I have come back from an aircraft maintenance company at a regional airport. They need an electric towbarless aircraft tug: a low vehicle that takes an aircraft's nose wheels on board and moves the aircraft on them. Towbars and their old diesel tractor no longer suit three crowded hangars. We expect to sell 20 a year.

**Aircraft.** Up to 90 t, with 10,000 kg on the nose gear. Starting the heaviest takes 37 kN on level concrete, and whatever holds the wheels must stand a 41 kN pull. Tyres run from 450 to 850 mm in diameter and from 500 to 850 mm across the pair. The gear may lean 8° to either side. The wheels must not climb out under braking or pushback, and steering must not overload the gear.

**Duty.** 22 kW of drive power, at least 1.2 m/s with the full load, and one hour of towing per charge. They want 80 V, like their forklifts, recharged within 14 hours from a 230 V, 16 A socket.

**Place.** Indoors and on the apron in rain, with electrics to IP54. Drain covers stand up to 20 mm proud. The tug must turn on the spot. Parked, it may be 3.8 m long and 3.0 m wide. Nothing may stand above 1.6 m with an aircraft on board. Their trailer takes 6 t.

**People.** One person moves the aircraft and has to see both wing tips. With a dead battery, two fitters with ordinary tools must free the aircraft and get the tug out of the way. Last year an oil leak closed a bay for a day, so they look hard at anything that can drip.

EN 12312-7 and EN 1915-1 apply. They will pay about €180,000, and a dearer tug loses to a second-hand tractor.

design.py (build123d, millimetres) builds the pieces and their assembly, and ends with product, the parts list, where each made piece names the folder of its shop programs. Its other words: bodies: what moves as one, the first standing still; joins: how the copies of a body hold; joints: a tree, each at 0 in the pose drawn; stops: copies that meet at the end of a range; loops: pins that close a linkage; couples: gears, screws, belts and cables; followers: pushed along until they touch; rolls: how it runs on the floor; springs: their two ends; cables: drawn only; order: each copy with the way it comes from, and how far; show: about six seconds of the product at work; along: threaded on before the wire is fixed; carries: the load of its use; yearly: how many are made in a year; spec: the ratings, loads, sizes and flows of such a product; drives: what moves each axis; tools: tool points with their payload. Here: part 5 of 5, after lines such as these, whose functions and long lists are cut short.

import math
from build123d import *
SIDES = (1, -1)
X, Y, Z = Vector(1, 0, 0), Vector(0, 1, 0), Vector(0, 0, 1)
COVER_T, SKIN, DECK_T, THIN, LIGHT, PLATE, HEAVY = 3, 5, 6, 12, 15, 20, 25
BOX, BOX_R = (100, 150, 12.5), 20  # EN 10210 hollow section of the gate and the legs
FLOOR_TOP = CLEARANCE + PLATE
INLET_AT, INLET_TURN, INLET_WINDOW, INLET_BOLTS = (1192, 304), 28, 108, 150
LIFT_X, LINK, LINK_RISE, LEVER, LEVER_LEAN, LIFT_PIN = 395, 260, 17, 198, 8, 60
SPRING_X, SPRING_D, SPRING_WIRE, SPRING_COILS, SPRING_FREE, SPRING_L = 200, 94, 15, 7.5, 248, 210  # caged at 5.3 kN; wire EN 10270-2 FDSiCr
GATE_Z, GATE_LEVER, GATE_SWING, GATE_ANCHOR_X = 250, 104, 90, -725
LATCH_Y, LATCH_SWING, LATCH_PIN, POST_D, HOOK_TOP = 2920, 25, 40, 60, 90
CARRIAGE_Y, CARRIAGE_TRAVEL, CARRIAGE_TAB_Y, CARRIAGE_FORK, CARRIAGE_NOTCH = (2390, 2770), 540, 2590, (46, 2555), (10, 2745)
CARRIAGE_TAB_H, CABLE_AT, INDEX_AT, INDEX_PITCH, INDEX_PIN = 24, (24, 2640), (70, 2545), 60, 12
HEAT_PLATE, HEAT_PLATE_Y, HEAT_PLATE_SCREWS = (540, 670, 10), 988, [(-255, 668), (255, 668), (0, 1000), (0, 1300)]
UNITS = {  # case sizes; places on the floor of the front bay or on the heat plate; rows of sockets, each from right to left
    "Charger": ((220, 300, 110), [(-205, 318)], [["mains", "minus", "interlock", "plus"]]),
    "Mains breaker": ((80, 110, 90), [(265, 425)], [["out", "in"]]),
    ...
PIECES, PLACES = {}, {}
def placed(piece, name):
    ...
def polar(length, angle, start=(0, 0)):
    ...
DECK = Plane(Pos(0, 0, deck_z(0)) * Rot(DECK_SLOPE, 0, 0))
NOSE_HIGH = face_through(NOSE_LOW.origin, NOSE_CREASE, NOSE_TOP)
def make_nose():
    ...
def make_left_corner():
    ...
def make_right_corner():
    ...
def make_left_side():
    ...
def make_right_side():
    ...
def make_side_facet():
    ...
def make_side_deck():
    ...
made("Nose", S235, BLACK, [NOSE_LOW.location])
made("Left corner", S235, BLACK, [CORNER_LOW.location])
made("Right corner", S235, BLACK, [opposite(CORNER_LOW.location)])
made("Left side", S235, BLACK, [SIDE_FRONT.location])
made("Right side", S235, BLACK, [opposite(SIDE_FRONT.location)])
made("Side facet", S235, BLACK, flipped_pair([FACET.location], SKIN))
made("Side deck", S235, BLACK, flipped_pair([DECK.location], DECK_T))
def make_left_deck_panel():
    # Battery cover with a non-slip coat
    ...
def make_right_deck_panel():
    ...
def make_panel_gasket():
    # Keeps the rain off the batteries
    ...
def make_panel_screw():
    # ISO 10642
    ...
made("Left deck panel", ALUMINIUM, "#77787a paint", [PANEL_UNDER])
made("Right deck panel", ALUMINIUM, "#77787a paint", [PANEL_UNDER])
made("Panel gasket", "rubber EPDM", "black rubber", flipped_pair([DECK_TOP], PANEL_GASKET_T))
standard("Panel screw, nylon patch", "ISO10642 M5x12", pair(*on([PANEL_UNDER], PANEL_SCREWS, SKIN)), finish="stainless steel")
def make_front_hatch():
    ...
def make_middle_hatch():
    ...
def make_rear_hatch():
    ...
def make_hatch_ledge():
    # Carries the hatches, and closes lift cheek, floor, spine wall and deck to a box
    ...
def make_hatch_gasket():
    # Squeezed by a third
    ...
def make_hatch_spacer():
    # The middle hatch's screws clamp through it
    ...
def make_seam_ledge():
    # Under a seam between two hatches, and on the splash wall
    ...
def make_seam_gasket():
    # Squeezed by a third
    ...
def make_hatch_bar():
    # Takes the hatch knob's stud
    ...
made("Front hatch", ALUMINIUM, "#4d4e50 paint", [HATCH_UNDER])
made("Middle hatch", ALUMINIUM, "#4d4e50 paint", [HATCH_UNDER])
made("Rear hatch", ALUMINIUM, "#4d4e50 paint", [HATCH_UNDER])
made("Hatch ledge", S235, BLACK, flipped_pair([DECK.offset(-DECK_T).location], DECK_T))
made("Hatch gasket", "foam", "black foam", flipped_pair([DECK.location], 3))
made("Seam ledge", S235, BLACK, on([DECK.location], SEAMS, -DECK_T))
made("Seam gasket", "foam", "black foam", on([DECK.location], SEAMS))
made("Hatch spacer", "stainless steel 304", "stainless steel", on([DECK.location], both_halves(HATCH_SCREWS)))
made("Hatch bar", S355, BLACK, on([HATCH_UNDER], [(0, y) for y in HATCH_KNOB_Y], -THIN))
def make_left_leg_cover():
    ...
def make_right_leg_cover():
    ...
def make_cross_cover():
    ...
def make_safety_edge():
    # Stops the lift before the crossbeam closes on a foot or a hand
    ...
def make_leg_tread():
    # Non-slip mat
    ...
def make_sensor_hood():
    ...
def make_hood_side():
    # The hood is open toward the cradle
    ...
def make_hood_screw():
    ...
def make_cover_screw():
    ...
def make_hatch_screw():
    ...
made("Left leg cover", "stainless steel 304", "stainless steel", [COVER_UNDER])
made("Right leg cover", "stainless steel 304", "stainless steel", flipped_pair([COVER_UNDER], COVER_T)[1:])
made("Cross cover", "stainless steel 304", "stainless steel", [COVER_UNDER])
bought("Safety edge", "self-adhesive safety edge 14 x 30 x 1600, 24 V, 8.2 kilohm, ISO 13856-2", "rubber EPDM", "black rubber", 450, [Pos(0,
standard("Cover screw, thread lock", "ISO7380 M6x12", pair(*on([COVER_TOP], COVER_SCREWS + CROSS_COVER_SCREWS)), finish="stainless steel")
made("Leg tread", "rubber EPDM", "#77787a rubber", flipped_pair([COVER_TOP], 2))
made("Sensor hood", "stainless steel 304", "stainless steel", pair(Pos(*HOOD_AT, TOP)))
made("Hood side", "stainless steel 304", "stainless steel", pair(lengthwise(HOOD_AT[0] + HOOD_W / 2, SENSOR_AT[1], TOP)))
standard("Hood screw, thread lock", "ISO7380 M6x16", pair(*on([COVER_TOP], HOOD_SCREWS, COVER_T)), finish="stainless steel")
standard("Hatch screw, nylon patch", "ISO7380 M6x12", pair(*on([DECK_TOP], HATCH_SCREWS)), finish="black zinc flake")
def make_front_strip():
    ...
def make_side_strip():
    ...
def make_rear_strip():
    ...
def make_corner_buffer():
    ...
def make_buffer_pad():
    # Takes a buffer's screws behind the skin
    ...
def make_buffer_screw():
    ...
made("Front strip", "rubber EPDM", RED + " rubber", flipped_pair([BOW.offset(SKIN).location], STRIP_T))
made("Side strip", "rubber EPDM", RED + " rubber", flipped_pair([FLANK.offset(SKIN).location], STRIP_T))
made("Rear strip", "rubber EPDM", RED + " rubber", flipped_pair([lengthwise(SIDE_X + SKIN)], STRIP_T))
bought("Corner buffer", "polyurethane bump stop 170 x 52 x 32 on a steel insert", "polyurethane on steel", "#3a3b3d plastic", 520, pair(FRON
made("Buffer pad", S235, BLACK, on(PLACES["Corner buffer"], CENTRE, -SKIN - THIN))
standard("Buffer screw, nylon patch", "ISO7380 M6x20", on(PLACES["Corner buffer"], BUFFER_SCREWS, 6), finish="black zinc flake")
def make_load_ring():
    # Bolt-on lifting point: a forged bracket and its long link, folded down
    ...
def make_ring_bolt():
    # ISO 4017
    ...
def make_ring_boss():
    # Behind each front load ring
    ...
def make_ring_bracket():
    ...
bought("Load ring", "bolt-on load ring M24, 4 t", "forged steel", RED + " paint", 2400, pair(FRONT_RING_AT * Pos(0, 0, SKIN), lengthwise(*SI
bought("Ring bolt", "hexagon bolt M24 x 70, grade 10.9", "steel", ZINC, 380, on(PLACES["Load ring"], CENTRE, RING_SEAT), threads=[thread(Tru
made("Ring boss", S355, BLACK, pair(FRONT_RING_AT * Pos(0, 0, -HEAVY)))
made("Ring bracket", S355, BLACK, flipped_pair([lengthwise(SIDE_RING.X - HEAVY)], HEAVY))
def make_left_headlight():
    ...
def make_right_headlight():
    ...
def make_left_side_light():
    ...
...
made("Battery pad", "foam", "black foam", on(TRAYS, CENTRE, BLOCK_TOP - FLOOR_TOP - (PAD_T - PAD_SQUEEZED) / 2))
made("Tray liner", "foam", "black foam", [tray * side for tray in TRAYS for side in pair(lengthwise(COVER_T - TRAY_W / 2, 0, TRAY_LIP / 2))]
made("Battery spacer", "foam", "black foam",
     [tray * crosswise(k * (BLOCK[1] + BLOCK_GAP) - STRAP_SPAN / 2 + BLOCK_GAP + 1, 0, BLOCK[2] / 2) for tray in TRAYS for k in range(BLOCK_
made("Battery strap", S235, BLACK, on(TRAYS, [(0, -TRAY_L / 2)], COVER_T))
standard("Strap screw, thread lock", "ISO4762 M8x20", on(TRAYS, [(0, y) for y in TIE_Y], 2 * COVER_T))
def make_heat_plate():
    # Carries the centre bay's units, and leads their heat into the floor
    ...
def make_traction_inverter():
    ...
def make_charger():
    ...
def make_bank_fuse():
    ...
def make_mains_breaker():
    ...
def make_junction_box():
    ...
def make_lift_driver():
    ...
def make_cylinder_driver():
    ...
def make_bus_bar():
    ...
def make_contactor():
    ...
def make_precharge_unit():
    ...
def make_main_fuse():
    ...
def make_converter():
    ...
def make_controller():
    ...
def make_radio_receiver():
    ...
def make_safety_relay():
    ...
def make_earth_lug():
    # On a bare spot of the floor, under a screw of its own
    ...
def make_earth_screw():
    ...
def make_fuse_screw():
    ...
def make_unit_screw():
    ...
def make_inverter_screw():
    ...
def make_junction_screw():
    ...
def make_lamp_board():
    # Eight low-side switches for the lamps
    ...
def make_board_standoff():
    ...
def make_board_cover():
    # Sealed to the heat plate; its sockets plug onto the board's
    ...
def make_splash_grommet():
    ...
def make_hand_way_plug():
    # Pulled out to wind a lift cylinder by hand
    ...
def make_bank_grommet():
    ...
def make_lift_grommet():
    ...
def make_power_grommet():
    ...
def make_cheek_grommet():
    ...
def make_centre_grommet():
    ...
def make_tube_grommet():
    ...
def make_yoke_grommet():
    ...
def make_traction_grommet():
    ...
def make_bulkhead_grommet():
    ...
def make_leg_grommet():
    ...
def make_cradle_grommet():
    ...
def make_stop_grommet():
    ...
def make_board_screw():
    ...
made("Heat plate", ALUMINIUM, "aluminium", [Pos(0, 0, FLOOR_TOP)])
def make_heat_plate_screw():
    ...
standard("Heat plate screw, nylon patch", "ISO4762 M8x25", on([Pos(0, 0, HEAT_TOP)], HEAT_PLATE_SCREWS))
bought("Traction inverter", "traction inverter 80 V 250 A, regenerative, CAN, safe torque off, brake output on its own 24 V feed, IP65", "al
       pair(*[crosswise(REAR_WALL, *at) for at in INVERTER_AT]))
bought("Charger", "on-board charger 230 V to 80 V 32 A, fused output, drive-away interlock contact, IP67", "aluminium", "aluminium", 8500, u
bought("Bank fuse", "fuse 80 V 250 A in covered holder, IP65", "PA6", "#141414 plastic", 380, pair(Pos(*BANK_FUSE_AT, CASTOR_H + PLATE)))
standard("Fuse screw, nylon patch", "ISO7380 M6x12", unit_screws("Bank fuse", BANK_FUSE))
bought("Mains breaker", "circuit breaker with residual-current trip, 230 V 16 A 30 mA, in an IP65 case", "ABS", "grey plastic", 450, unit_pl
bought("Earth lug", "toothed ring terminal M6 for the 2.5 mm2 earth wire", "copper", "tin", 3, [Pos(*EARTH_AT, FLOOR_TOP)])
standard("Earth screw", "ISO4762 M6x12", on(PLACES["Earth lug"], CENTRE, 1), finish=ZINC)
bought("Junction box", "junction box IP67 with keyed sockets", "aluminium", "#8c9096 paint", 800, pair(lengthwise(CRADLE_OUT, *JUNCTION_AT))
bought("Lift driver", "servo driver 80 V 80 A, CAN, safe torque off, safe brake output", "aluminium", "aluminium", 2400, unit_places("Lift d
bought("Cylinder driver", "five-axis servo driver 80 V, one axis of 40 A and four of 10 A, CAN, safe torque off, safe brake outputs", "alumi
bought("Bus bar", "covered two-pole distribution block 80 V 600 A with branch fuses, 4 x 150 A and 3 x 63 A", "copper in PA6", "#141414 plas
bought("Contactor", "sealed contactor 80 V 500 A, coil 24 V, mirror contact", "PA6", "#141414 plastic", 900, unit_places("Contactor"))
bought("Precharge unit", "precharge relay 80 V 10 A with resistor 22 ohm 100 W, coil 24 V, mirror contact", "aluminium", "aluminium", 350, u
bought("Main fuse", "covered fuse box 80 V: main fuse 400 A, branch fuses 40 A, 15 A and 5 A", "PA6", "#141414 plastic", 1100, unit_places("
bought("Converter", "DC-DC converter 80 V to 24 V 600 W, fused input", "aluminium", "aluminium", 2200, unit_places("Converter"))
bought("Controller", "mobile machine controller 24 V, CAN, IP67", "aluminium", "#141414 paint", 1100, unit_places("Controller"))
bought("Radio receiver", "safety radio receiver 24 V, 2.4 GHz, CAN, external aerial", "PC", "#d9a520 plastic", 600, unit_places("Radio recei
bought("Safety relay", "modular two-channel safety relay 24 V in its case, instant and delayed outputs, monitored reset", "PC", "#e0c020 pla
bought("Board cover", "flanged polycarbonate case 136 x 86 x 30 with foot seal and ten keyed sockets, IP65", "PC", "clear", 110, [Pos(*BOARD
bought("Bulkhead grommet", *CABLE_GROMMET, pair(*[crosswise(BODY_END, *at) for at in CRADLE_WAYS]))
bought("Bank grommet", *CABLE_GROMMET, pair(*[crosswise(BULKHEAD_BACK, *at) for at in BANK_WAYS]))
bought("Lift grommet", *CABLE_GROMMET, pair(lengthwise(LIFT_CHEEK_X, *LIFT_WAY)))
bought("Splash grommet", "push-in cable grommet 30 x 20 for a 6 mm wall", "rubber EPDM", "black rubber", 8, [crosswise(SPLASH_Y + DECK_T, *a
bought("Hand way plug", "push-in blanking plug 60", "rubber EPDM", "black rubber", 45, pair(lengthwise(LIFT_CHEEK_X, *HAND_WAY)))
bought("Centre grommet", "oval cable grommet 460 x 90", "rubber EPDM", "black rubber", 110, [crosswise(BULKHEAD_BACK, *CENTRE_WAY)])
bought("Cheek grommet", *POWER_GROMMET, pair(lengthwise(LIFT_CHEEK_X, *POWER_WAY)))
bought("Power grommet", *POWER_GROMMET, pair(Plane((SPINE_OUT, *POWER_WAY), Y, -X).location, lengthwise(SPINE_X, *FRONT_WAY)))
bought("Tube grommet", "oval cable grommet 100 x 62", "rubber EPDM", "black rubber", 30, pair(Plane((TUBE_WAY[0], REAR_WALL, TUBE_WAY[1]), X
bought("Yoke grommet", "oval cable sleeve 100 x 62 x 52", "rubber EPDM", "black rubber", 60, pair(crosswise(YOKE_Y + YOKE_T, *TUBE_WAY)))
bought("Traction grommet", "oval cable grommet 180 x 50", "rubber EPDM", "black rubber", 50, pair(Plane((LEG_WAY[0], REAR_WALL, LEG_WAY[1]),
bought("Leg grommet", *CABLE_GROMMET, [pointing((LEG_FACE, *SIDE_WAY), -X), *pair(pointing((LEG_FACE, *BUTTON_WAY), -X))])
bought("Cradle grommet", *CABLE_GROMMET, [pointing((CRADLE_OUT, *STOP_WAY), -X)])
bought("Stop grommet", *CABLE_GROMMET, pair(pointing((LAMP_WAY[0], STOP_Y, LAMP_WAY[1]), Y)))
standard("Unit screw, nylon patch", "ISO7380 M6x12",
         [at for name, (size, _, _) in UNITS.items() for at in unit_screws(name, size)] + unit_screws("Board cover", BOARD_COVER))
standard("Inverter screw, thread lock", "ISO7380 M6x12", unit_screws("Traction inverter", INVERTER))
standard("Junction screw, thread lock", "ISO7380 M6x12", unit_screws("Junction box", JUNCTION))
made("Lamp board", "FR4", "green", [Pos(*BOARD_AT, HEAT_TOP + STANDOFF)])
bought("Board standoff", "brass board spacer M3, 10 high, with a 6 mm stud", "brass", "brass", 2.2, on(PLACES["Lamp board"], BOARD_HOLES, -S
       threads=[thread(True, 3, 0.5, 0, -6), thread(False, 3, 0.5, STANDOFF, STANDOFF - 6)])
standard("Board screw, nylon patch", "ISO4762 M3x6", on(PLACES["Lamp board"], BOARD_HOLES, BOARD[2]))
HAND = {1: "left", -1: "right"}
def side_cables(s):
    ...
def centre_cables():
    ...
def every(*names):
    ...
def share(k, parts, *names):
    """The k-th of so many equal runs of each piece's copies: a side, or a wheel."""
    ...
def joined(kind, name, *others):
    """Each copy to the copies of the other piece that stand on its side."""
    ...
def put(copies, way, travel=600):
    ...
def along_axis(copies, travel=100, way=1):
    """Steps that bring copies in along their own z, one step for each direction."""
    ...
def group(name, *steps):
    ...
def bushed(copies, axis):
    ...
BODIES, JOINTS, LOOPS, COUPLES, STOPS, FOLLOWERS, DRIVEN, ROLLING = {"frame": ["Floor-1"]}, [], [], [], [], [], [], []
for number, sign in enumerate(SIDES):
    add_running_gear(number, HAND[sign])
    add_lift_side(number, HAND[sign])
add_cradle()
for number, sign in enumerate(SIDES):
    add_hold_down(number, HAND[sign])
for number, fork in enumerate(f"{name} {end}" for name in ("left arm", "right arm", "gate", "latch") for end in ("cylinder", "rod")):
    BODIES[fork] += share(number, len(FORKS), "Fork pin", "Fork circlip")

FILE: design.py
# Fillet and butt welds, MAG on steel and TIG on the stainless hoods: a piece, and the pieces welded to it; beads and bevels are left out
WELDS = [
    ("Floor", "Spine wall", "Lift cheek", "Centre bulkhead", "Front bulkhead", "Rear bulkhead", "Wheel guard", "Leg outer wall", "Castor web", "Nose", "Left corner", "Right corner",
     "Left side", "Right side"),
    ("Spine wall", "Centre bulkhead", "Front bulkhead", "Rear bulkhead", "Castor plate", "Side deck", "Leg top"),
    ("Centre bulkhead", "Lift cheek", "Cylinder rest", "Hatch ledge"),
    ("Lift cheek", "Hatch ledge", "Splash wall"),
    ("Floor", "Cylinder rest", "Splash wall"),
    ("Castor plate", "Castor web", "Front bulkhead"),
    ("Leg outer wall", "Side deck", "Rear bulkhead", "Wheel guard", "Leg end", "Rocker stop", "Leg yoke", "Leg top"),
    ("Wall splice", "Floor", "Front bulkhead", "Leg outer wall"),
    ("Leg tube", "Rear bulkhead", "Leg inner wall", "Leg yoke"),
    ("Ring gusset", "Floor", "Ring boss"),
    ("Leg inner wall", "Floor", "Rear bulkhead", "Leg end", "Leg yoke", "Leg top"),
    ("Leg top", "Rear bulkhead", "Ring bracket", "Rocker stop", "Leg yoke", "Top tie"),
    ("Wheel guard", "Ring bracket"),
    ("Side deck", "Side facet", "Hatch ledge", "Wheel guard"),
    ("Nose", "Left corner", "Right corner"),
    ("Sensor hood", "Hood side"),
    ("Rocker", "Rocker hub"),
    ("Beam shelf", "Beam web", "Spring guide", "Shelf gusset"),
    ("Beam top", "Beam web"),
    ("Roll housing", "Beam web", "Shelf gusset"),
    ("Cradle front web", "Cradle flange", "Trunnion", "Latch wall", "Hinge wall"),
    ("Cradle rear web", "Cradle flange", "Trunnion", "Latch wall", "Hinge wall"),
    ("Latch sill", "Latch wall", "Latch cheek"),
    ("Hinge wall", "Hinge sill", "Hinge lug"),
    ("Cradle rib", "Cradle tab", "Rail"),
    ("Stop plate", "Scoop rib", "Stop top", "Stop sleeve", "Stop sole", "Sleeve gusset"),
    ("Scoop", "Scoop rib", "Stop top", "Stop sole"),
    ("Stop sleeve", "Sleeve gusset"),
    ("Gate beam", "Gate end", "Post collar", "Ramp rib"),
    ("Gate ramp", "Ramp rib"),
    ("Gate boss", "Gate ear", "Gate lever"),
    ("Latch hook", "Hook tab"),
    ("Carriage", "Carriage lug", "Carriage tab", "Carriage grip"),
    ("Arm cheek", "Arm hub", "Arm shelf", "Arm front", "Arm back"),
    ("Arm shelf", "Arm tab"),
    ("Hold-down bar", "Bar cap", "Bar stem"),
]


def all_joins():
    joins = [join for names in WELDS for join in joined("weld", *names)]
    for k, (hand, wall) in enumerate((("Left", "Latch"), ("Right", "Hinge"))):
        joins += [[f"{hand} corner-1", copy, "weld"] for copy in share(k, 2, "Ring boss", "Side deck") + share(2 * k, 4, "Buffer pad")]
        joins += [[f"{hand} side-1", copy, "weld"] for copy in share(k, 2, "Side facet", "Wheel guard") + share(2 * k + 1, 4, "Buffer pad")]
        joins += [[f"{wall} wall-1", copy, "weld"] for copy in share(k, 2, "Cradle rib", "Rail", "Rod bracket")]
        joins += [[f"{wall} sill-1", f"Cradle rib-{k + 1}", "weld"], [f"Stop sleeve-{k + 1}", share(k, 2, "Scoop rib")[-1], "weld"]]
        joins += [[f"Hatch ledge-{k + 1}", copy, "weld"] for copy in every("Hatch bar", "Seam ledge")]
        inner, outer = share(k, 2, "Beam cheek")
        joins += [[inner, copy, "weld"] for copy in [outer, *every("Beam web", "Beam top", "Beam shelf")]] + [["Beam web-1", f"Shelf gusset-{k + 1}", "weld"]]
        joins += [[f"Lift hub-{2 * k + j + 1}", copy, "weld"] for j, name in enumerate(("Crank plate", "Link plate")) for copy in share(k, 2, name)]
    joins += [["Splash wall-1", "Seam ledge-3", "weld"], ["Gate end-1", "Gate post-1", "weld"], *[["Gate end-2", copy, "weld"] for copy in every("Gate ear", "Gate lever")]]
    for seat, bush in (("Rocker hub", "Rocker bush"), ("Lift hub", "Lift bush"), ("Beam cheek", "Beam bush"), ("Roll housing", "Roll bush"), ("Stop sleeve", "Stop bush"),
                       ("Gate boss", "Gate bush"), ("Arm hub", "Arm bush"), ("Rear bulkhead", "Bulkhead grommet"), ("Leg outer wall", "Leg grommet"),
                       ("Latch wall", "Cradle grommet"), ("Stop plate", "Stop grommet"), ("Spine wall", "Power grommet"), ("Rear bulkhead", "Traction grommet"),
                       ("Rear bulkhead", "Tube grommet"), ("Leg yoke", "Yoke grommet"), ("Front bulkhead", "Bank grommet"), ("Centre bulkhead", "Centre grommet"),
                       ("Lift cheek", "Cheek grommet"), ("Lift cheek", "Lift grommet"), ("Lift cheek", "Hand way plug"), ("Splash wall", "Splash grommet"),
                       ("Bar extension", "Snap button body")):
        joins += joined("press", seat, bush)  # wrapped bushes are drawn as they sit, without their oversize
    for k, hand in enumerate(("Left", "Right")):
        joins += [[f"{hand} corner-1", f"Front strip-{k + 1}", "glue"], *[[f"{hand} side-1", copy, "glue"] for copy in share(k, 2, "Side strip", "Rear strip")]]
        joins += [[f"{hand} leg cover-1", f"Leg tread-{k + 1}", "glue"]]
        strips = share(k, 2, "Slide strip")
        joins += [[f"Carriage-{k + 1}", strip, "glue"] for strip in strips[::2]] + [[gib, strip, "glue"] for gib, strip in zip(share(k, 2, "Gib"), strips[1::2])]
    for row in range(len(TRAYS)):
        blocks = share(row, len(TRAYS), "Battery block")
        joins += [[copy, spacer, "glue"] for copy, spacer in zip([blocks[0], *blocks], share(row, len(TRAYS), "Battery spacer"))]
    joins += [[*share(k, 2, "Spring cap", "Centring spring"), "rests"] for k in range(2)]
    joins += joined("glue", "Battery tray", "Tray liner") + joined("glue", "Side deck", "Panel gasket") + joined("glue", "Cross cover", "Safety edge")
    return joins + joined("glue", "Hatch ledge", "Hatch gasket") + joined("glue", "Seam ledge", "Seam gasket") + joined("glue", "Battery strap", "Battery pad")


def chassis_steps():
    frame = ("Floor", "Spine wall", "Centre bulkhead", "Cylinder rest", "Lift cheek", "Splash wall", "Front bulkhead", "Rear bulkhead", "Leg outer wall", "Wheel guard", "Wall splice",
             "Leg inner wall", "Leg tube", "Leg yoke", "Leg end", "Rocker stop", "Castor web", "Castor plate", "Ring gusset", "Ring bracket", "Leg top", "Top tie")
    steps = [put(name, Z) for name in frame] + [put("Nose", -Y)]
    for k, hand in enumerate(("Left", "Right")):
        front, side = share(k, 2, "Buffer pad")
        steps += [group(f"{hand} bow", put(f"{hand} corner", Z), *along_axis([f"Ring boss-{k + 1}", front], 30, -1)), put([f"@{hand} bow"], -Y)]
        steps += [group(f"{hand} flank", put(f"{hand} side", Z), *along_axis([side], 30, -1)), put([f"@{hand} flank"], X * SIDES[k])]
        steps += [group(f"{hand} deck", put(share(k, 2, "Side deck"), Z), put(share(k, 2, "Hatch ledge"), -Z)), put(share(k, 2, "Side facet"), Z), put([f"@{hand} deck"], Z)]
    return steps + [put(every("Hatch bar", "Seam ledge"), Z), {"put": every("Yoke grommet"), "path": [[0, 70, 0], [0, 0, -600]]}]


def running_gear_steps(k):
    out, steps = X * SIDES[k], []
    tandem = [put(share(k, 2, "Rocker"), Z), put(share(k, 2, "Rocker hub"), -out), *bushed(share(k, 2, "Rocker bush"), -out)]
    for n in (2 * k, 2 * k + 1):
        tandem.append(put(share(n, 4, "Reducer case", "Reducer hub", "Hub bearing", "Hub seal", "Traction motor stator", "Traction motor rotor", "Traction brake", "Traction encoder"), out))
        steps += [put(share(n, 4, "Wheel rim", "Tyre"), out), put(share(n, 4, "Wheel nut"), out, 100)]
    return [group(f"tandem {k + 1}", *tandem, put(share(k, 2, "Drive bolt, thread lock"), -out, 250)), put([f"@tandem {k + 1}"], -Z),
            put(share(k, 2, "Rocker pin"), out), put(share(k, 2, "Rocker circlip"), -out, 30), *steps,
            put(share(k, 2, "Castor top", "Castor fork", "Castor wheel"), -Z), put(share(k, 2, "Castor bolt, thread lock"), -Z),
            put(share(k, 2, "Release bracket", "Release lever"), Y), put(share(k, 2, "Release screw, thread lock"), Y, 100)]


def fork_steps(*numbers):
    return [step for n in numbers for step in (*along_axis([f"Fork pin-{n}"], 60, -1), *along_axis([f"Fork circlip-{n}"], 20))]


def hold_down_steps(k):
    out, arm = X * SIDES[k], Plane(ARMS[k])

    def own(*names):
        return share(k, 2, *names)

    cheeks, strips = own("Arm cheek"), own("Slide strip")
    return [
        group(f"arm {k + 1}", put(own("Arm shelf"), Z), put(own("Arm tab"), -arm.y_dir), put(cheeks[:1], X), put(cheeks[1:], -X), put(own("Arm hub"), X),
              put(own("Arm front"), -arm.x_dir), put(own("Arm back"), arm.x_dir), *bushed(own("Arm bush"), X)),
        group(f"bar {k + 1}", put(own("Hold-down bar"), Z), put(own("Bar stem"), -arm.y_dir), put(own("Bar cap"), out, 60)),
        group(f"pull-out {k + 1}", put(own("Bar extension"), Z), put(own("Snap button body", "Snap button pin"), Y, 60),
              {**put([f"@bar {k + 1}"], out), "aside": {f"Snap button pin-{k + 1}": [0, -BUTTON_TRAVEL, 0]}}, put(own("Key screw, thread lock"), Y, 30)),
        group(f"hold-down {k + 1}", put(own("Carriage"), Z), put(own("Carriage tab"), Z), put(own("Carriage lug", "Carriage grip"), Z), put(strips[::2], -Z),
              put([f"@arm {k + 1}"], Z), put(own("Arm pin"), -out, 200), put(own("Arm circlip"), out, 60), put(own("Arm cylinder", "Arm cylinder rod"), -Y),
              *fork_steps(2 * k + 1, 2 * k + 2), put([f"@pull-out {k + 1}"], arm.y_dir), put(own("Star knob"), out, 60),
              put(own("Index plunger body", "Index plunger pin"), Z, 100)),
        *[group(f"lined {gib}", put([gib], Z), put([strip], Z)) for gib, strip in zip(own("Gib"), strips[1::2])],
        put([f"@hold-down {k + 1}"], Z), *[put([f"@lined {gib}"], Y, 1000) for gib in own("Gib")], put(own("Gib screw, thread lock"), Z, 60),
    ]

def cradle_steps():
    weldment = [put("Trunnion", Z), put("Cradle rear web", Y), put("Cradle front web", -Y), put(["Cradle flange-1"], -Z), put(["Cradle flange-2"], Z), put("Latch wall", X),
                put("Hinge wall", -X), put(every("Latch sill", "Hinge sill"), -Z), put("Hinge lug", Y), put(["Latch cheek-1"], Z), put(["Latch cheek-2"], Z), put("Cradle rib", Z),
                put("Cradle tab", Z), put("Rod bracket", Z), put("Rail", Z)]
    crossbeam = [
        group("crossbeam", put("Roll housing", Z), put(["Beam web-1"], -Y), put(["Beam web-2"], Y), put("Beam shelf", -Z), put("Beam top", Z), put(every("Beam cheek")[::2], Z),
              put(every("Beam cheek")[1::2], Z), put("Spring guide", Z), put("Shelf gusset", Z), put("Grease nipple", Z, 30),
              *[put(share(k, 4, "Beam bush"), way, 60) for k, way in enumerate((-X, X, X, -X))], *along_axis("Roll bush", 150, -1),
              put("Centring spring", Z), put("Spring cap", Z), put("Spring bolt, thread lock", -Z, 200)),  # a press holds each spring down while its bolt goes in
        put(["@crossbeam"], -Y), put("Roll lever", Z), put("Roll lever screw, thread lock", -Y, 100)]
    stop = [
        put(every("Stop cylinder", "Stop cylinder rod"), -Y, 700), put("Stop cylinder screw, thread lock", -Y, 200),
        group("wheel stop", put("Stop plate", Z), put("Stop sleeve", Y), put("Scoop rib", Y), put("Stop top", Z), put("Scoop", Y),
              put("Stop sole", -Z), put("Sleeve gusset", -Y),
              *bushed(share(0, 2, "Stop bush"), Y), *bushed(share(1, 2, "Stop bush"), Y), put("Stop lamp", Z, 60), put("Stop grommet", -Y, 40)),
        {"put": ["@wheel stop"], "path": [[0, 150, 0], [0, 0, 600]]}, put("Guide rod", Y, 1400), put("Rod cap", Y, 100), put("Rod cap screw, thread lock", Y, 100),
        put("Stop rod screw, thread lock", Y, 1300)]
    gate = [
        group("gate", put("Gate beam", Z), put("Post collar", X), put(["Gate end-1"], X), put("Gate post", X), put(["Gate end-2"], -X), put("Gate lever", -X), put("Gate boss", Z),
              put(["Gate ear-1"], Z), put(["Gate ear-2"], -Z), put("Ramp rib", -Y), put("Gate ramp", -Y), *bushed(every("Gate bush"), Z),
              put("Strain sensor", Y, 40), put("Strain sensor screw, thread lock", Y, 40)),
        put(["@gate"], Y), put("Gate pin", -Z, 250), put("Gate circlip", Z, 30),
        group("hook", put("Latch hook", Z), put("Hook tab", Z)), {"put": ["@hook"], "path": [[0, 0, 72], [0, 500, 0]]}, put("Latch pin", -X, 110), put("Latch circlip", X, 100),
        put(every("Gate cylinder", "Gate cylinder rod"), -X), {"put": every("Latch cylinder", "Latch cylinder rod"), "path": [[0, 0, 42], [200, 0, 0]]}, *fork_steps(5, 6, 7, 8)]
    return [*weldment, *crossbeam, *stop, *gate, put("Cradle grommet", X, 40),
            *along_axis("Junction box", 200), *along_axis("Junction screw, thread lock", 200), *hold_down_steps(0), *hold_down_steps(1),
            put("Rail stop screw, thread lock", Z, 40), put("Skid", -Z, 40), put("Skid screw, nylon patch", -Z, 40)]


CRANK_TIP_PINS, LINK_TIP_PINS = (0, 3), (2, 5)


def pin_steps(n):
    """A lift pin, its keeper and its screw, all from the middle of the tug."""
    keeper, grip = Plane(PLACES["Pin keeper"][n]), LINK_GRIP if n < len(PLACES["Link pin"]) else PIVOT_GRIP
    return [{"put": [every("Link pin", "Pivot pin")[n]], "path": [list(keeper.z_dir * -(grip + 3)), *[[0, 0, 200], [0, -60, 0], [0, 0, 400]] * (n in LINK_TIP_PINS)]},
            {"put": [f"Pin keeper-{n + 1}"], "path": [list(keeper.y_dir * 26), list(keeper.z_dir * -50)]}, put([f"Keeper screw, thread lock-{n + 1}"], -keeper.z_dir, 100)]


def lift_steps(k):
    out, welded = X * SIDES[k], []
    for j, name in enumerate(("Crank plate", "Link plate")):
        n, plates = 2 * k + j, share(k, 2, name)
        welded.append([put(share(n, 4, "Lift hub"), Z), put(plates[:1], -out), put(plates[1:], out), *bushed(share(n, 4, "Lift bush"), out)])
    return [group(f"crank {k + 1}", *welded[0], put(share(k, 2, "Lift cylinder", "Lift cylinder rod"), -Y), *pin_steps(3 * k + 1)),
            put([f"@crank {k + 1}"], Y, 2600), *pin_steps(2 * k + 7), *pin_steps(2 * k + 6),
            group(f"link {k + 1}", *welded[1]), put([f"@link {k + 1}"], Y, 2000),
            put(share(k, 2, "Load sensor pin"), -out, 240), put([f"Keeper screw, thread lock-{k + 11}"], -out, 100)]


def from_inside(name, under_window):
    seat = Plane(PLACES[name][0])
    back, lift = seat.z_dir * -(SKIN + 2), seat.y_dir * 8
    return {"put": every(name), "path": [list(back), list(lift), list(under_window - seat.origin - back - lift), [0, 0, 600]]}


def electric_steps():
    tilt, rear_edge = 40, [0, HEAT_PLATE_Y + HEAT_PLATE[1] / 2, FLOOR_TOP]
    grommets = every("Bulkhead grommet", "Leg grommet", "Power grommet", "Traction grommet", "Tube grommet", "Bank grommet", "Centre grommet", "Cheek grommet", "Lift grommet",
                     "Splash grommet", "Hand way plug")
    steps = [{**put("Heat plate", (0, *polar(1, 180 - tilt)), 900), "turn": {"at": rear_edge, "axis": list(X), "angle": -tilt}}, put("Heat plate screw, nylon patch", Z),
             *along_axis(grommets, 40, -1), *along_axis(every("Panel socket", "Key switch")),
             *[{"put": [copy], "path": [list(NOSE_HIGH.z_dir * -22), [0, 180, 0], [0, 0, 600]]} for copy in ("Socket nut-1", "Isolator-1")], *along_axis("Isolator knob"),
             {"put": every("Socket nut")[1:], "path": [[-160, 0, 0], [0, -100, 0], [0, 0, 600]]},
             {"put": every("Bus bar"), "path": [[0, 0, 20], [0, -150, 0], [0, 0, 600]]}, put(every(*[name for name in UNITS if name != "Bus bar"]), Z),
             put("Board standoff", Z), put("Lamp board", Z), put("Board screw, nylon patch", Z), put("Board cover", Z), put("Unit screw, nylon patch", Z),
             put("Traction inverter", -Y, 400), put("Inverter screw, thread lock", -Y, 400), put("Bank fuse", Z), put("Fuse screw, nylon patch", Z),
             put("Earth lug", Z), put("Earth screw", Z)]
    for s, hand in zip(SIDES, ("Left", "Right")):  # lamps and inlet come in through the deck's window
        steps += [from_inside(f"{hand} {lamp}", Vector(s * 750, 390, 345)) for lamp in ("side light", "headlight")]
    return [*steps, from_inside("Charging inlet", Vector(1148, 1540, INLET_AT[1])), *along_axis(every("Light screw, nylon patch", "Inlet screw, nylon patch"))]


def battery_steps():
    steps = []
    for k, s in enumerate(SIDES):
        for row, shift in enumerate((20, -150), 2 * k):
            steps += [group(f"tray {row + 1}", put(share(row, 4, "Battery tray"), Z), *along_axis(share(row, 4, "Tray liner"), 60)),
                      {"put": [f"@tray {row + 1}"], "path": [[0, 0, 60], [s * shift, 0, 0], [0, 0, 600]]}]
        for row in (2 * k + 1, 2 * k):
            spacers = share(row, 4, "Battery spacer")
            for j, copy in enumerate(share(row, 4, "Battery block")):  # the outer row's first two slide in under the deck
                steps += [group(f"padded {copy}", put([copy], Z), put([spacers[j + 1]], Y, 30), *[put(spacers[:1], -Y, 30)] * (j == 0)),
                          {"put": [f"@padded {copy}"], "path": [[0, 400 if row % 2 and j < 2 else 10, 0], [0, 0, 600]]}]
    for row in range(len(TRAYS)):
        steps += [group(f"strap {row + 1}", put(share(row, 4, "Battery strap"), Z), put(share(row, 4, "Battery pad"), -Z)), put([f"@strap {row + 1}"], Z)]
    return steps + [put("Strap screw, thread lock", Z)]


def cover_steps():
    up, steps = DECK.z_dir, []
    for k, (hand, markers) in enumerate((("Left", slice(1)), ("Right", slice(1, 3)))):
        steps += [group(f"leg cover {k + 1}", put(f"{hand} leg cover", Z), *[put(share(2 * k + j, 4, "Stop button body", "Stop button head"), Z) for j in range(2)],
                        put(share(k, 2, "Wheel sensor", "Leg tread") + every("Marker lamp")[markers], Z),
                        put(share(k, 2, "Stop button nut", "Sensor nut") + every("Marker nut")[markers], -Z)),
                  put([f"@leg cover {k + 1}"], Z, 900),
                  group(f"hood {k + 1}", put(share(k, 2, "Sensor hood"), Z), put(share(k, 2, "Hood side"), X * SIDES[k])), put([f"@hood {k + 1}"], Z, 900)]
    steps += [group("edged cover", put("Cross cover", Z), put("Safety edge", -Z)), put(["@edged cover"], Z),
              put(every("Cover screw, thread lock", "Hood screw, thread lock"), Z, 100), put("Hatch gasket", up),
              put(every("Seam gasket", "Hatch spacer", "Panel gasket"), up)]
    nuts = every("Lamp nut")
    fittings = [[], [*[put(share(j, 4, "Direction lamp base", "Direction lamp lens"), up) for j in range(4)], put(every("Green lamp", "Red lamp", "Aerial"), up), put(nuts[:-1], -up)],
                [put(every("Beacon base", "Beacon lens"), up), put(nuts[-1:], -up)]]
    for k, name in enumerate(("Front hatch", "Middle hatch", "Rear hatch")):
        steps += [group(name.lower(), put(name, up), put(share(k, 3, "Bow handle"), up), put(share(k, 3, "Handle screw, nylon patch"), -up), *fittings[k]), put([f"@{name.lower()}"], up)]
    steps += [put(every("Hatch screw, nylon patch", "Hatch knob"), up), put(every("Left deck panel", "Right deck panel"), up), put("Panel screw, nylon patch", up), put("Front strip", -Y)]
    steps += [put(share(k, 2, name), X * s) for name in ("Side strip", "Rear strip") for k, s in enumerate(SIDES)]
    return steps + [step for name in ("Corner buffer", "Buffer screw, nylon patch", "Load ring", "Ring bolt") for step in along_axis(name, 200)]


def order():
    tips = [step for n in LINK_TIP_PINS + CRANK_TIP_PINS for step in pin_steps(n)]
    return [*chassis_steps(), *running_gear_steps(0), *running_gear_steps(1), *electric_steps(), *lift_steps(0), *lift_steps(1),
            group("lifting unit", *cradle_steps()), put(["@lifting unit"], Y, 2000), *tips, *battery_steps(), *cover_steps()]


if __name__ == "__main__":
    assembly = Compound(children=[
        *placed(make_nose(), "Nose"),  # Nose
        *placed(make_left_corner(), "Left corner"),  # Left corner
        *placed(make_right_corner(), "Right corner"),  # Right corner
        *placed(make_left_side(), "Left side"),  # Left side
        *placed(make_right_side(), "Right side"),  # Right side
        *placed(make_side_facet(), "Side facet"),  # Side facet
        *placed(make_side_deck(), "Side deck"),  # Side deck
        *placed(make_left_deck_panel(), "Left deck panel"),  # Left deck panel
        *placed(make_right_deck_panel(), "Right deck panel"),  # Right deck panel
        *placed(make_panel_gasket(), "Panel gasket"),  # Panel gasket
        *placed(make_panel_screw(), "Panel screw, nylon patch"),  # Panel screw, nylon patch
        *placed(make_front_hatch(), "Front hatch"),  # Front hatch
        *placed(make_middle_hatch(), "Middle hatch"),  # Middle hatch
        *placed(make_rear_hatch(), "Rear hatch"),  # Rear hatch
        *placed(make_hatch_ledge(), "Hatch ledge"),  # Hatch ledge
        *placed(make_hatch_gasket(), "Hatch gasket"),  # Hatch gasket
        *placed(make_seam_ledge(), "Seam ledge"),  # Seam ledge
        *placed(make_seam_gasket(), "Seam gasket"),  # Seam gasket
        *placed(make_hatch_spacer(), "Hatch spacer"),  # Hatch spacer
        *placed(make_hatch_bar(), "Hatch bar"),  # Hatch bar
        *placed(make_left_leg_cover(), "Left leg cover"),  # Left leg cover
        *placed(make_right_leg_cover(), "Right leg cover"),  # Right leg cover
        *placed(make_cross_cover(), "Cross cover"),  # Cross cover
        *placed(make_safety_edge(), "Safety edge"),  # Safety edge
        *placed(make_cover_screw(), "Cover screw, thread lock"),  # Cover screw, thread lock
        *placed(make_leg_tread(), "Leg tread"),  # Leg tread
        *placed(make_sensor_hood(), "Sensor hood"),  # Sensor hood
        *placed(make_hood_side(), "Hood side"),  # Hood side
        *placed(make_hood_screw(), "Hood screw, thread lock"),  # Hood screw, thread lock

        *placed(make_hatch_screw(), "Hatch screw, nylon patch"),  # Hatch screw, nylon patch
        *placed(make_front_strip(), "Front strip"),  # Front strip
        *placed(make_side_strip(), "Side strip"),  # Side strip
        *placed(make_rear_strip(), "Rear strip"),  # Rear strip
        *placed(make_corner_buffer(), "Corner buffer"),  # Corner buffer
        *placed(make_buffer_pad(), "Buffer pad"),  # Buffer pad
        *placed(make_buffer_screw(), "Buffer screw, nylon patch"),  # Buffer screw, nylon patch
        *placed(make_load_ring(), "Load ring"),  # Load ring
        *placed(make_ring_bolt(), "Ring bolt"),  # Ring bolt
        *placed(make_ring_boss(), "Ring boss"),  # Ring boss
        *placed(make_ring_bracket(), "Ring bracket"),  # Ring bracket
        *placed(make_left_headlight(), "Left headlight"),  # Left headlight
        *placed(make_right_headlight(), "Right headlight"),  # Right headlight
        *placed(make_left_side_light(), "Left side light"),  # Left side light
        *placed(make_right_side_light(), "Right side light"),  # Right side light
        *placed(make_light_screw(), "Light screw, nylon patch"),  # Light screw, nylon patch
        *placed(make_charging_inlet(), "Charging inlet"),  # Charging inlet
        *placed(make_inlet_screw(), "Inlet screw, nylon patch"),  # Inlet screw, nylon patch
        *placed(make_panel_socket(), "Panel socket"),  # Panel socket
        *placed(make_key_switch(), "Key switch"),  # Key switch
        *placed(make_isolator(), "Isolator"),  # Isolator
        *placed(make_isolator_knob(), "Isolator knob"),  # Isolator knob
        *placed(make_socket_nut(), "Socket nut"),  # Socket nut
        *placed(make_bow_handle(), "Bow handle"),  # Bow handle
        *placed(make_handle_screw(), "Handle screw, nylon patch"),  # Handle screw, nylon patch
        *placed(make_hatch_knob(), "Hatch knob"),  # Hatch knob
        *placed(make_direction_lamp_base(), "Direction lamp base"),  # Direction lamp base
        *placed(make_direction_lamp_lens(), "Direction lamp lens"),  # Direction lamp lens
        *placed(make_green_lamp(), "Green lamp"),  # Green lamp
        *placed(make_red_lamp(), "Red lamp"),  # Red lamp
        *placed(make_aerial(), "Aerial"),  # Aerial
        *placed(make_beacon_base(), "Beacon base"),  # Beacon base
        *placed(make_beacon_lens(), "Beacon lens"),  # Beacon lens
        *placed(make_lamp_nut(), "Lamp nut"),  # Lamp nut
        *placed(make_marker_lamp(), "Marker lamp"),  # Marker lamp
        *placed(make_marker_nut(), "Marker nut"),  # Marker nut
        *placed(make_wheel_sensor(), "Wheel sensor"),  # Wheel sensor
        *placed(make_sensor_nut(), "Sensor nut"),  # Sensor nut
        *placed(make_stop_button_body(), "Stop button body"),  # Stop button body
        *placed(make_stop_button_head(), "Stop button head"),  # Stop button head
        *placed(make_stop_button_nut(), "Stop button nut"),  # Stop button nut
        *placed(make_floor(), "Floor"),  # Floor
        *placed(make_spine_wall(), "Spine wall"),  # Spine wall
        *placed(make_lift_cheek(), "Lift cheek"),  # Lift cheek
        *placed(make_cylinder_rest(), "Cylinder rest"),  # Cylinder rest
        *placed(make_splash_wall(), "Splash wall"),  # Splash wall
        *placed(make_centre_bulkhead(), "Centre bulkhead"),  # Centre bulkhead
        *placed(make_front_bulkhead(), "Front bulkhead"),  # Front bulkhead
        *placed(make_rear_bulkhead(), "Rear bulkhead"),  # Rear bulkhead
        *placed(make_wheel_guard(), "Wheel guard"),  # Wheel guard
        *placed(make_leg_outer_wall(), "Leg outer wall"),  # Leg outer wall
        *placed(make_leg_inner_wall(), "Leg inner wall"),  # Leg inner wall
        *placed(make_leg_end(), "Leg end"),  # Leg end
        *placed(make_rocker_stop(), "Rocker stop"),  # Rocker stop
        *placed(make_leg_tube(), "Leg tube"),  # Leg tube
        *placed(make_leg_yoke(), "Leg yoke"),  # Leg yoke
        *placed(make_top_tie(), "Top tie"),  # Top tie
        *placed(make_wall_splice(), "Wall splice"),  # Wall splice
        *placed(make_ring_gusset(), "Ring gusset"),  # Ring gusset
        *placed(make_leg_top(), "Leg top"),  # Leg top
        *placed(make_castor_plate(), "Castor plate"),  # Castor plate
        *placed(make_castor_web(), "Castor web"),  # Castor web
        *placed(make_castor_top(), "Castor top"),  # Castor top
        *placed(make_castor_fork(), "Castor fork"),  # Castor fork
        *placed(make_castor_wheel(), "Castor wheel"),  # Castor wheel
        *placed(make_castor_bolt(), "Castor bolt, thread lock"),  # Castor bolt, thread lock
        *placed(make_rocker(), "Rocker"),  # Rocker
        *placed(make_rocker_hub(), "Rocker hub"),  # Rocker hub
        *placed(make_rocker_bush(), "Rocker bush"),  # Rocker bush
        *placed(make_rocker_pin(), "Rocker pin"),  # Rocker pin
        *placed(make_rocker_circlip(), "Rocker circlip"),  # Rocker circlip
        *placed(make_reducer_case(), "Reducer case"),  # Reducer case
        *placed(make_reducer_hub(), "Reducer hub"),  # Reducer hub
        *placed(make_hub_bearing(), "Hub bearing"),  # Hub bearing
        *placed(make_hub_seal(), "Hub seal"),  # Hub seal
        *placed(make_traction_motor_stator(), "Traction motor stator"),  # Traction motor stator
        *placed(make_traction_motor_rotor(), "Traction motor rotor"),  # Traction motor rotor
        *placed(make_traction_brake(), "Traction brake"),  # Traction brake
        *placed(make_traction_encoder(), "Traction encoder"),  # Traction encoder
        *placed(make_drive_bolt(), "Drive bolt, thread lock"),  # Drive bolt, thread lock
        *placed(make_wheel_rim(), "Wheel rim"),  # Wheel rim
        *placed(make_tyre(), "Tyre"),  # Tyre
        *placed(make_wheel_nut(), "Wheel nut"),  # Wheel nut
        *placed(make_release_bracket(), "Release bracket"),  # Release bracket
        *placed(make_release_lever(), "Release lever"),  # Release lever
        *placed(make_release_screw(), "Release screw, thread lock"),  # Release screw, thread lock
        *placed(make_crank_plate(), "Crank plate"),  # Crank plate
        *placed(make_link_plate(), "Link plate"),  # Link plate
        *placed(make_lift_hub(), "Lift hub"),  # Lift hub
        *placed(make_lift_bush(), "Lift bush"),  # Lift bush
        *placed(make_pivot_pin(), "Pivot pin"),  # Pivot pin
        *placed(make_load_sensor_pin(), "Load sensor pin"),  # Load sensor pin
        *placed(make_link_pin(), "Link pin"),  # Link pin
        *placed(make_pin_keeper(), "Pin keeper"),  # Pin keeper
        *placed(make_keeper_screw(), "Keeper screw, thread lock"),  # Keeper screw, thread lock
        *placed(make_lift_cylinder(), "Lift cylinder"),  # Lift cylinder
        *placed(make_lift_cylinder_rod(), "Lift cylinder rod"),  # Lift cylinder rod
        *placed(make_beam_cheek(), "Beam cheek"),  # Beam cheek
        *placed(make_beam_bush(), "Beam bush"),  # Beam bush
        *placed(make_beam_web(), "Beam web"),  # Beam web
        *placed(make_beam_top(), "Beam top"),  # Beam top
        *placed(make_beam_shelf(), "Beam shelf"),  # Beam shelf
        *placed(make_roll_housing(), "Roll housing"),  # Roll housing
        *placed(make_shelf_gusset(), "Shelf gusset"),  # Shelf gusset
        *placed(make_grease_nipple(), "Grease nipple"),  # Grease nipple
        *placed(make_roll_bush(), "Roll bush"),  # Roll bush
        *placed(make_roll_lever(), "Roll lever"),  # Roll lever
        *placed(make_roll_lever_screw(), "Roll lever screw, thread lock"),  # Roll lever screw, thread lock
        *placed(make_centring_spring(), "Centring spring"),  # Centring spring
        *placed(make_spring_guide(), "Spring guide"),  # Spring guide
        *placed(make_spring_cap(), "Spring cap"),  # Spring cap
        *placed(make_spring_bolt(), "Spring bolt, thread lock"),  # Spring bolt, thread lock
        *placed(make_cradle_front_web(), "Cradle front web"),  # Cradle front web
        *placed(make_cradle_rear_web(), "Cradle rear web"),  # Cradle rear web
        *placed(make_cradle_flange(), "Cradle flange"),  # Cradle flange
        *placed(make_trunnion(), "Trunnion"),  # Trunnion
        *placed(make_latch_wall(), "Latch wall"),  # Latch wall
        *placed(make_hinge_wall(), "Hinge wall"),  # Hinge wall
        *placed(make_latch_sill(), "Latch sill"),  # Latch sill
        *placed(make_hinge_sill(), "Hinge sill"),  # Hinge sill
        *placed(make_hinge_lug(), "Hinge lug"),  # Hinge lug
        *placed(make_skid(), "Skid"),  # Skid
        *placed(make_skid_screw(), "Skid screw, nylon patch"),  # Skid screw, nylon patch
        *placed(make_cradle_rib(), "Cradle rib"),  # Cradle rib
        *placed(make_rail(), "Rail"),  # Rail
        *placed(make_rod_bracket(), "Rod bracket"),  # Rod bracket
        *placed(make_latch_cheek(), "Latch cheek"),  # Latch cheek
        *placed(make_cradle_tab(), "Cradle tab"),  # Cradle tab
        *placed(make_stop_plate(), "Stop plate"),  # Stop plate
        *placed(make_scoop(), "Scoop"),  # Scoop
        *placed(make_scoop_rib(), "Scoop rib"),  # Scoop rib
        *placed(make_stop_sole(), "Stop sole"),  # Stop sole
        *placed(make_sleeve_gusset(), "Sleeve gusset"),  # Sleeve gusset
        *placed(make_stop_top(), "Stop top"),  # Stop top
        *placed(make_stop_sleeve(), "Stop sleeve"),  # Stop sleeve
        *placed(make_stop_bush(), "Stop bush"),  # Stop bush
        *placed(make_stop_lamp(), "Stop lamp"),  # Stop lamp
        *placed(make_guide_rod(), "Guide rod"),  # Guide rod
        *placed(make_rod_cap(), "Rod cap"),  # Rod cap
        *placed(make_rod_cap_screw(), "Rod cap screw, thread lock"),  # Rod cap screw, thread lock
        *placed(make_stop_cylinder(), "Stop cylinder"),  # Stop cylinder
        *placed(make_stop_cylinder_rod(), "Stop cylinder rod"),  # Stop cylinder rod
        *placed(make_stop_cylinder_screw(), "Stop cylinder screw, thread lock"),  # Stop cylinder screw, thread lock
        *placed(make_stop_rod_screw(), "Stop rod screw, thread lock"),  # Stop rod screw, thread lock
        *placed(make_gate_beam(), "Gate beam"),  # Gate beam
        *placed(make_gate_end(), "Gate end"),  # Gate end
        *placed(make_gate_post(), "Gate post"),  # Gate post
        *placed(make_post_collar(), "Post collar"),  # Post collar
        *placed(make_gate_ear(), "Gate ear"),  # Gate ear
        *placed(make_gate_lever(), "Gate lever"),  # Gate lever
        *placed(make_gate_boss(), "Gate boss"),  # Gate boss
        *placed(make_gate_bush(), "Gate bush"),  # Gate bush
        *placed(make_gate_pin(), "Gate pin"),  # Gate pin
        *placed(make_gate_circlip(), "Gate circlip"),  # Gate circlip
        *placed(make_gate_ramp(), "Gate ramp"),  # Gate ramp
        *placed(make_ramp_rib(), "Ramp rib"),  # Ramp rib
        *placed(make_strain_sensor(), "Strain sensor"),  # Strain sensor
        *placed(make_strain_sensor_screw(), "Strain sensor screw, thread lock"),  # Strain sensor screw, thread lock
        *placed(make_latch_hook(), "Latch hook"),  # Latch hook
        *placed(make_hook_tab(), "Hook tab"),  # Hook tab
        *placed(make_latch_pin(), "Latch pin"),  # Latch pin
        *placed(make_latch_circlip(), "Latch circlip"),  # Latch circlip
        *placed(make_carriage(), "Carriage"),  # Carriage
        *placed(make_gib(), "Gib"),  # Gib
        *placed(make_slide_strip(), "Slide strip"),  # Slide strip
        *placed(make_carriage_grip(), "Carriage grip"),  # Carriage grip
        *placed(make_carriage_lug(), "Carriage lug"),  # Carriage lug
        *placed(make_carriage_tab(), "Carriage tab"),  # Carriage tab
        *placed(make_gib_screw(), "Gib screw, thread lock"),  # Gib screw, thread lock
        *placed(make_rail_stop_screw(), "Rail stop screw, thread lock"),  # Rail stop screw, thread lock
        *placed(make_index_plunger_body(), "Index plunger body"),  # Index plunger body
        *placed(make_index_plunger_pin(), "Index plunger pin"),  # Index plunger pin
        *placed(make_arm_cheek(), "Arm cheek"),  # Arm cheek
        *placed(make_arm_front(), "Arm front"),  # Arm front
        *placed(make_arm_back(), "Arm back"),  # Arm back
        *placed(make_arm_shelf(), "Arm shelf"),  # Arm shelf
        *placed(make_arm_tab(), "Arm tab"),  # Arm tab
        *placed(make_arm_hub(), "Arm hub"),  # Arm hub
        *placed(make_arm_bush(), "Arm bush"),  # Arm bush
        *placed(make_arm_pin(), "Arm pin"),  # Arm pin
        *placed(make_arm_circlip(), "Arm circlip"),  # Arm circlip
        *placed(make_hold_down_bar(), "Hold-down bar"),  # Hold-down bar
        *placed(make_bar_cap(), "Bar cap"),  # Bar cap
        *placed(make_bar_extension(), "Bar extension"),  # Bar extension
        *placed(make_key_screw(), "Key screw, thread lock"),  # Key screw, thread lock
        *placed(make_snap_button_body(), "Snap button body"),  # Snap button body
        *placed(make_snap_button_pin(), "Snap button pin"),  # Snap button pin
        *placed(make_bar_stem(), "Bar stem"),  # Bar stem
        *placed(make_star_knob(), "Star knob"),  # Star knob
        *placed(make_arm_cylinder(), "Arm cylinder"),  # Arm cylinder
        *placed(make_arm_cylinder_rod(), "Arm cylinder rod"),  # Arm cylinder rod
        *placed(make_gate_cylinder(), "Gate cylinder"),  # Gate cylinder
        *placed(make_gate_cylinder_rod(), "Gate cylinder rod"),  # Gate cylinder rod
        *placed(make_latch_cylinder(), "Latch cylinder"),  # Latch cylinder
        *placed(make_latch_cylinder_rod(), "Latch cylinder rod"),  # Latch cylinder rod
        *placed(make_fork_pin(), "Fork pin"),  # Fork pin
        *placed(make_fork_circlip(), "Fork circlip"),  # Fork circlip
        *placed(make_battery_tray(), "Battery tray"),  # Battery tray
        *placed(make_battery_block(), "Battery block"),  # Battery block
        *placed(make_battery_pad(), "Battery pad"),  # Battery pad
        *placed(make_tray_liner(), "Tray liner"),  # Tray liner
        *placed(make_battery_spacer(), "Battery spacer"),  # Battery spacer
        *placed(make_battery_strap(), "Battery strap"),  # Battery strap
        *placed(make_strap_screw(), "Strap screw, thread lock"),  # Strap screw, thread lock
        *placed(make_heat_plate(), "Heat plate"),  # Heat plate
        *placed(make_heat_plate_screw(), "Heat plate screw, nylon patch"),  # Heat plate screw, nylon patch
        *placed(make_traction_inverter(), "Traction inverter"),  # Traction inverter
        *placed(make_charger(), "Charger"),  # Charger
        *placed(make_bank_fuse(), "Bank fuse"),  # Bank fuse
        *placed(make_fuse_screw(), "Fuse screw, nylon patch"),  # Fuse screw, nylon patch
        *placed(make_mains_breaker(), "Mains breaker"),  # Mains breaker
        *placed(make_earth_lug(), "Earth lug"),  # Earth lug
        *placed(make_earth_screw(), "Earth screw"),  # Earth screw
        *placed(make_junction_box(), "Junction box"),  # Junction box
        *placed(make_lift_driver(), "Lift driver"),  # Lift driver
        *placed(make_cylinder_driver(), "Cylinder driver"),  # Cylinder driver
        *placed(make_bus_bar(), "Bus bar"),  # Bus bar
        *placed(make_contactor(), "Contactor"),  # Contactor
        *placed(make_precharge_unit(), "Precharge unit"),  # Precharge unit
        *placed(make_main_fuse(), "Main fuse"),  # Main fuse
        *placed(make_converter(), "Converter"),  # Converter
        *placed(make_controller(), "Controller"),  # Controller
        *placed(make_radio_receiver(), "Radio receiver"),  # Radio receiver
        *placed(make_safety_relay(), "Safety relay"),  # Safety relay
        *placed(make_board_cover(), "Board cover"),  # Board cover
        *placed(make_bulkhead_grommet(), "Bulkhead grommet"),  # Bulkhead grommet
        *placed(make_bank_grommet(), "Bank grommet"),  # Bank grommet
        *placed(make_lift_grommet(), "Lift grommet"),  # Lift grommet
        *placed(make_splash_grommet(), "Splash grommet"),  # Splash grommet
        *placed(make_hand_way_plug(), "Hand way plug"),  # Hand way plug
        *placed(make_centre_grommet(), "Centre grommet"),  # Centre grommet
        *placed(make_cheek_grommet(), "Cheek grommet"),  # Cheek grommet
        *placed(make_power_grommet(), "Power grommet"),  # Power grommet
        *placed(make_tube_grommet(), "Tube grommet"),  # Tube grommet
        *placed(make_yoke_grommet(), "Yoke grommet"),  # Yoke grommet
        *placed(make_traction_grommet(), "Traction grommet"),  # Traction grommet
        *placed(make_leg_grommet(), "Leg grommet"),  # Leg grommet
        *placed(make_cradle_grommet(), "Cradle grommet"),  # Cradle grommet
        *placed(make_stop_grommet(), "Stop grommet"),  # Stop grommet
        *placed(make_unit_screw(), "Unit screw, nylon patch"),  # Unit screw, nylon patch
        *placed(make_inverter_screw(), "Inverter screw, thread lock"),  # Inverter screw, thread lock
        *placed(make_junction_screw(), "Junction screw, thread lock"),  # Junction screw, thread lock
        *placed(make_lamp_board(), "Lamp board"),  # Lamp board
        *placed(make_board_standoff(), "Board standoff"),  # Board standoff
        *placed(make_board_screw(), "Board screw, nylon patch"),  # Board screw, nylon patch
    ])

NOSE_LOAD, PEAK_PULL = 10000, 41000  # kg, N
product = {
    "name": "Electric towbarless aircraft tug, 90 t",
    "yearly": 20,

    "pieces": PIECES,
    "bodies": BODIES,
    "joins": all_joins(),
    "joints": JOINTS,
    "loops": LOOPS,
    "couples": COUPLES,
    "stops": STOPS,
    "followers": FOLLOWERS,
    "drives": DRIVEN,
    "rolls": {"along": [0, -1, 0], "wheels": ROLLING},
    "springs": [{"copy": f"Centring spring-{k + 1}", "from": ["crossbeam", [s * SPRING_X, SPRING_Y, SHELF_TOP]], "to": [f"{HAND[s]} plunger", [s * SPRING_X, SPRING_Y, SPRING_TOP]]}
                for k, s in enumerate(SIDES)],
    "tools": [{"on": "Scoop-1", "at": [0, *SCOOP_TOE], "payload_kg": NOSE_LOAD}],
    "carries": [{"on": every("Scoop", "Gate ramp"), "newtons": NOSE_LOAD * 9.81}],
    # 80 V, 400 Ah: two banks of ten blocks, each with its 250 A fuse and 70 mm2 leads; together 300 A towing and 500 A for the seconds of a start
    #   bank fuses -> two-pole isolator on the nose -> fuse box: 400 A, 150 mm2 -> two contactors in series -> bus bar
    #   fuse box: 5 A, 2.5 mm2 -> precharge unit -> bus bar; 15 A, 4 mm2 -> converter; 40 A, 10 mm2 <- charger
    #   bus bar, 150 A, 35 mm2 -> four traction inverters -> motor (3 x 25 mm2), brake and encoder, by three cables in the leg
    #   bus bar, 63 A, 16 mm2 -> two lift drivers -> lift cylinder's motor (42 A, 6 mm2), brake, encoder and end switches, by one hybrid cable
    #   bus bar, 63 A, 16 mm2 -> cylinder driver -> stop cylinder (28 A, 4 mm2), and by the cradle harnesses and junction boxes
    #     the gate, latch and arm cylinders (6 A, 0.75 mm2) with their brakes and encoders
    # 24 V, 25 A: converter, switched on by the key -> controller, safety relay and lamp board
    #   controller -> supply and CAN to the receiver, the two load pins, the two wheel sensors and the two panel sockets, and CAN to all drivers
    #   controller -> junction boxes -> the stop's two lamps (left) and the gate's two strain sensors (right)
    #   lamp board, 3 A: eight inputs from the controller -> headlights, marker lamps, beacon with its sounder, position lamps and four direction lamps
    # Stop circuit, two channels: four stop buttons, the switches of the two brake releases, the radio stop and the safety edge -> safety relay, which tells the controller and
    #   at once cuts the torque of all inverters and drivers and the 24 V that holds their brakes open, whatever the bus carries; 0.5 s later it opens the contactors
    #   The key's reset is taken only if all three mirror contacts show open; the bus is then precharged for 2 s before the contactors close
    # 230 V, 16 A: inlet -> breaker with residual-current trip -> charger, whose interlock contact bars driving; the inlet's earth wire ends on its own screw in the floor
    # A unit's supply and return share one cable unless a black return is listed; the clips along the cables are left out, and where two cross they aren't led round each other
    # The motors' leads are bundles of single cores, about 24 across, drawn as one thinner cable
    "cables": [*centre_cables(), *side_cables(1), *side_cables(-1)],
    # Each weldment is bored and coated before its bushes go in, and the harness is laid before the covers
    # For service the lowered cradle comes off its four pins under the rear hatch; a crank and its cylinder then slide out to the rear
    # Without power an aircraft is freed by the hand drives of arms, lift, stop, latch and gate, and the tug by its two brake levers
    "order": order(),
    "show": [
        {"light": True, "move": {"lift": -2 * LINK_RISE, "latch": LATCH_SWING, "left index pin": INDEX_PIN, "right index pin": INDEX_PIN}, "seconds": 0.8},
        {"move": {"gate": GATE_SWING, "left carriage": CARRIAGE_TRAVEL, "right carriage": CARRIAGE_TRAVEL}, "seconds": 0.9},
        {"move": {"roll": -700, "left index pin": 0, "right index pin": 0}, "seconds": 0.9},
        {"move": {"gate": 0}, "seconds": 0.9},
        {"move": {"latch": 0, "clamp": 125}, "seconds": 0.7},
        {"move": {"lift": 0}, "seconds": 0.8},
        {"move": {"left arm": 53, "right arm": 53}, "seconds": 0.8},
        {"move": {"roll": 500, "cradle roll": 4}, "seconds": 1.2},
    ],
    # IP54 or better holds for each cased unit and for the lamp board's case; the bays are only roofed, vented and drained
    "spec": {"grams": 4800000, "size": [None, 2710, None], "volts": 80, "watts": 22000, "run_hours": 1, "ip": 54, "use": "vehicle, outdoor",  # the mass is an estimate
             "loads": [{"on": "Gate beam-1", "newtons": PEAK_PULL, "way": [0, 1, 0], "at": [0, GATE_Y - BOX[0] / 2, GATE_Z]}]},
}
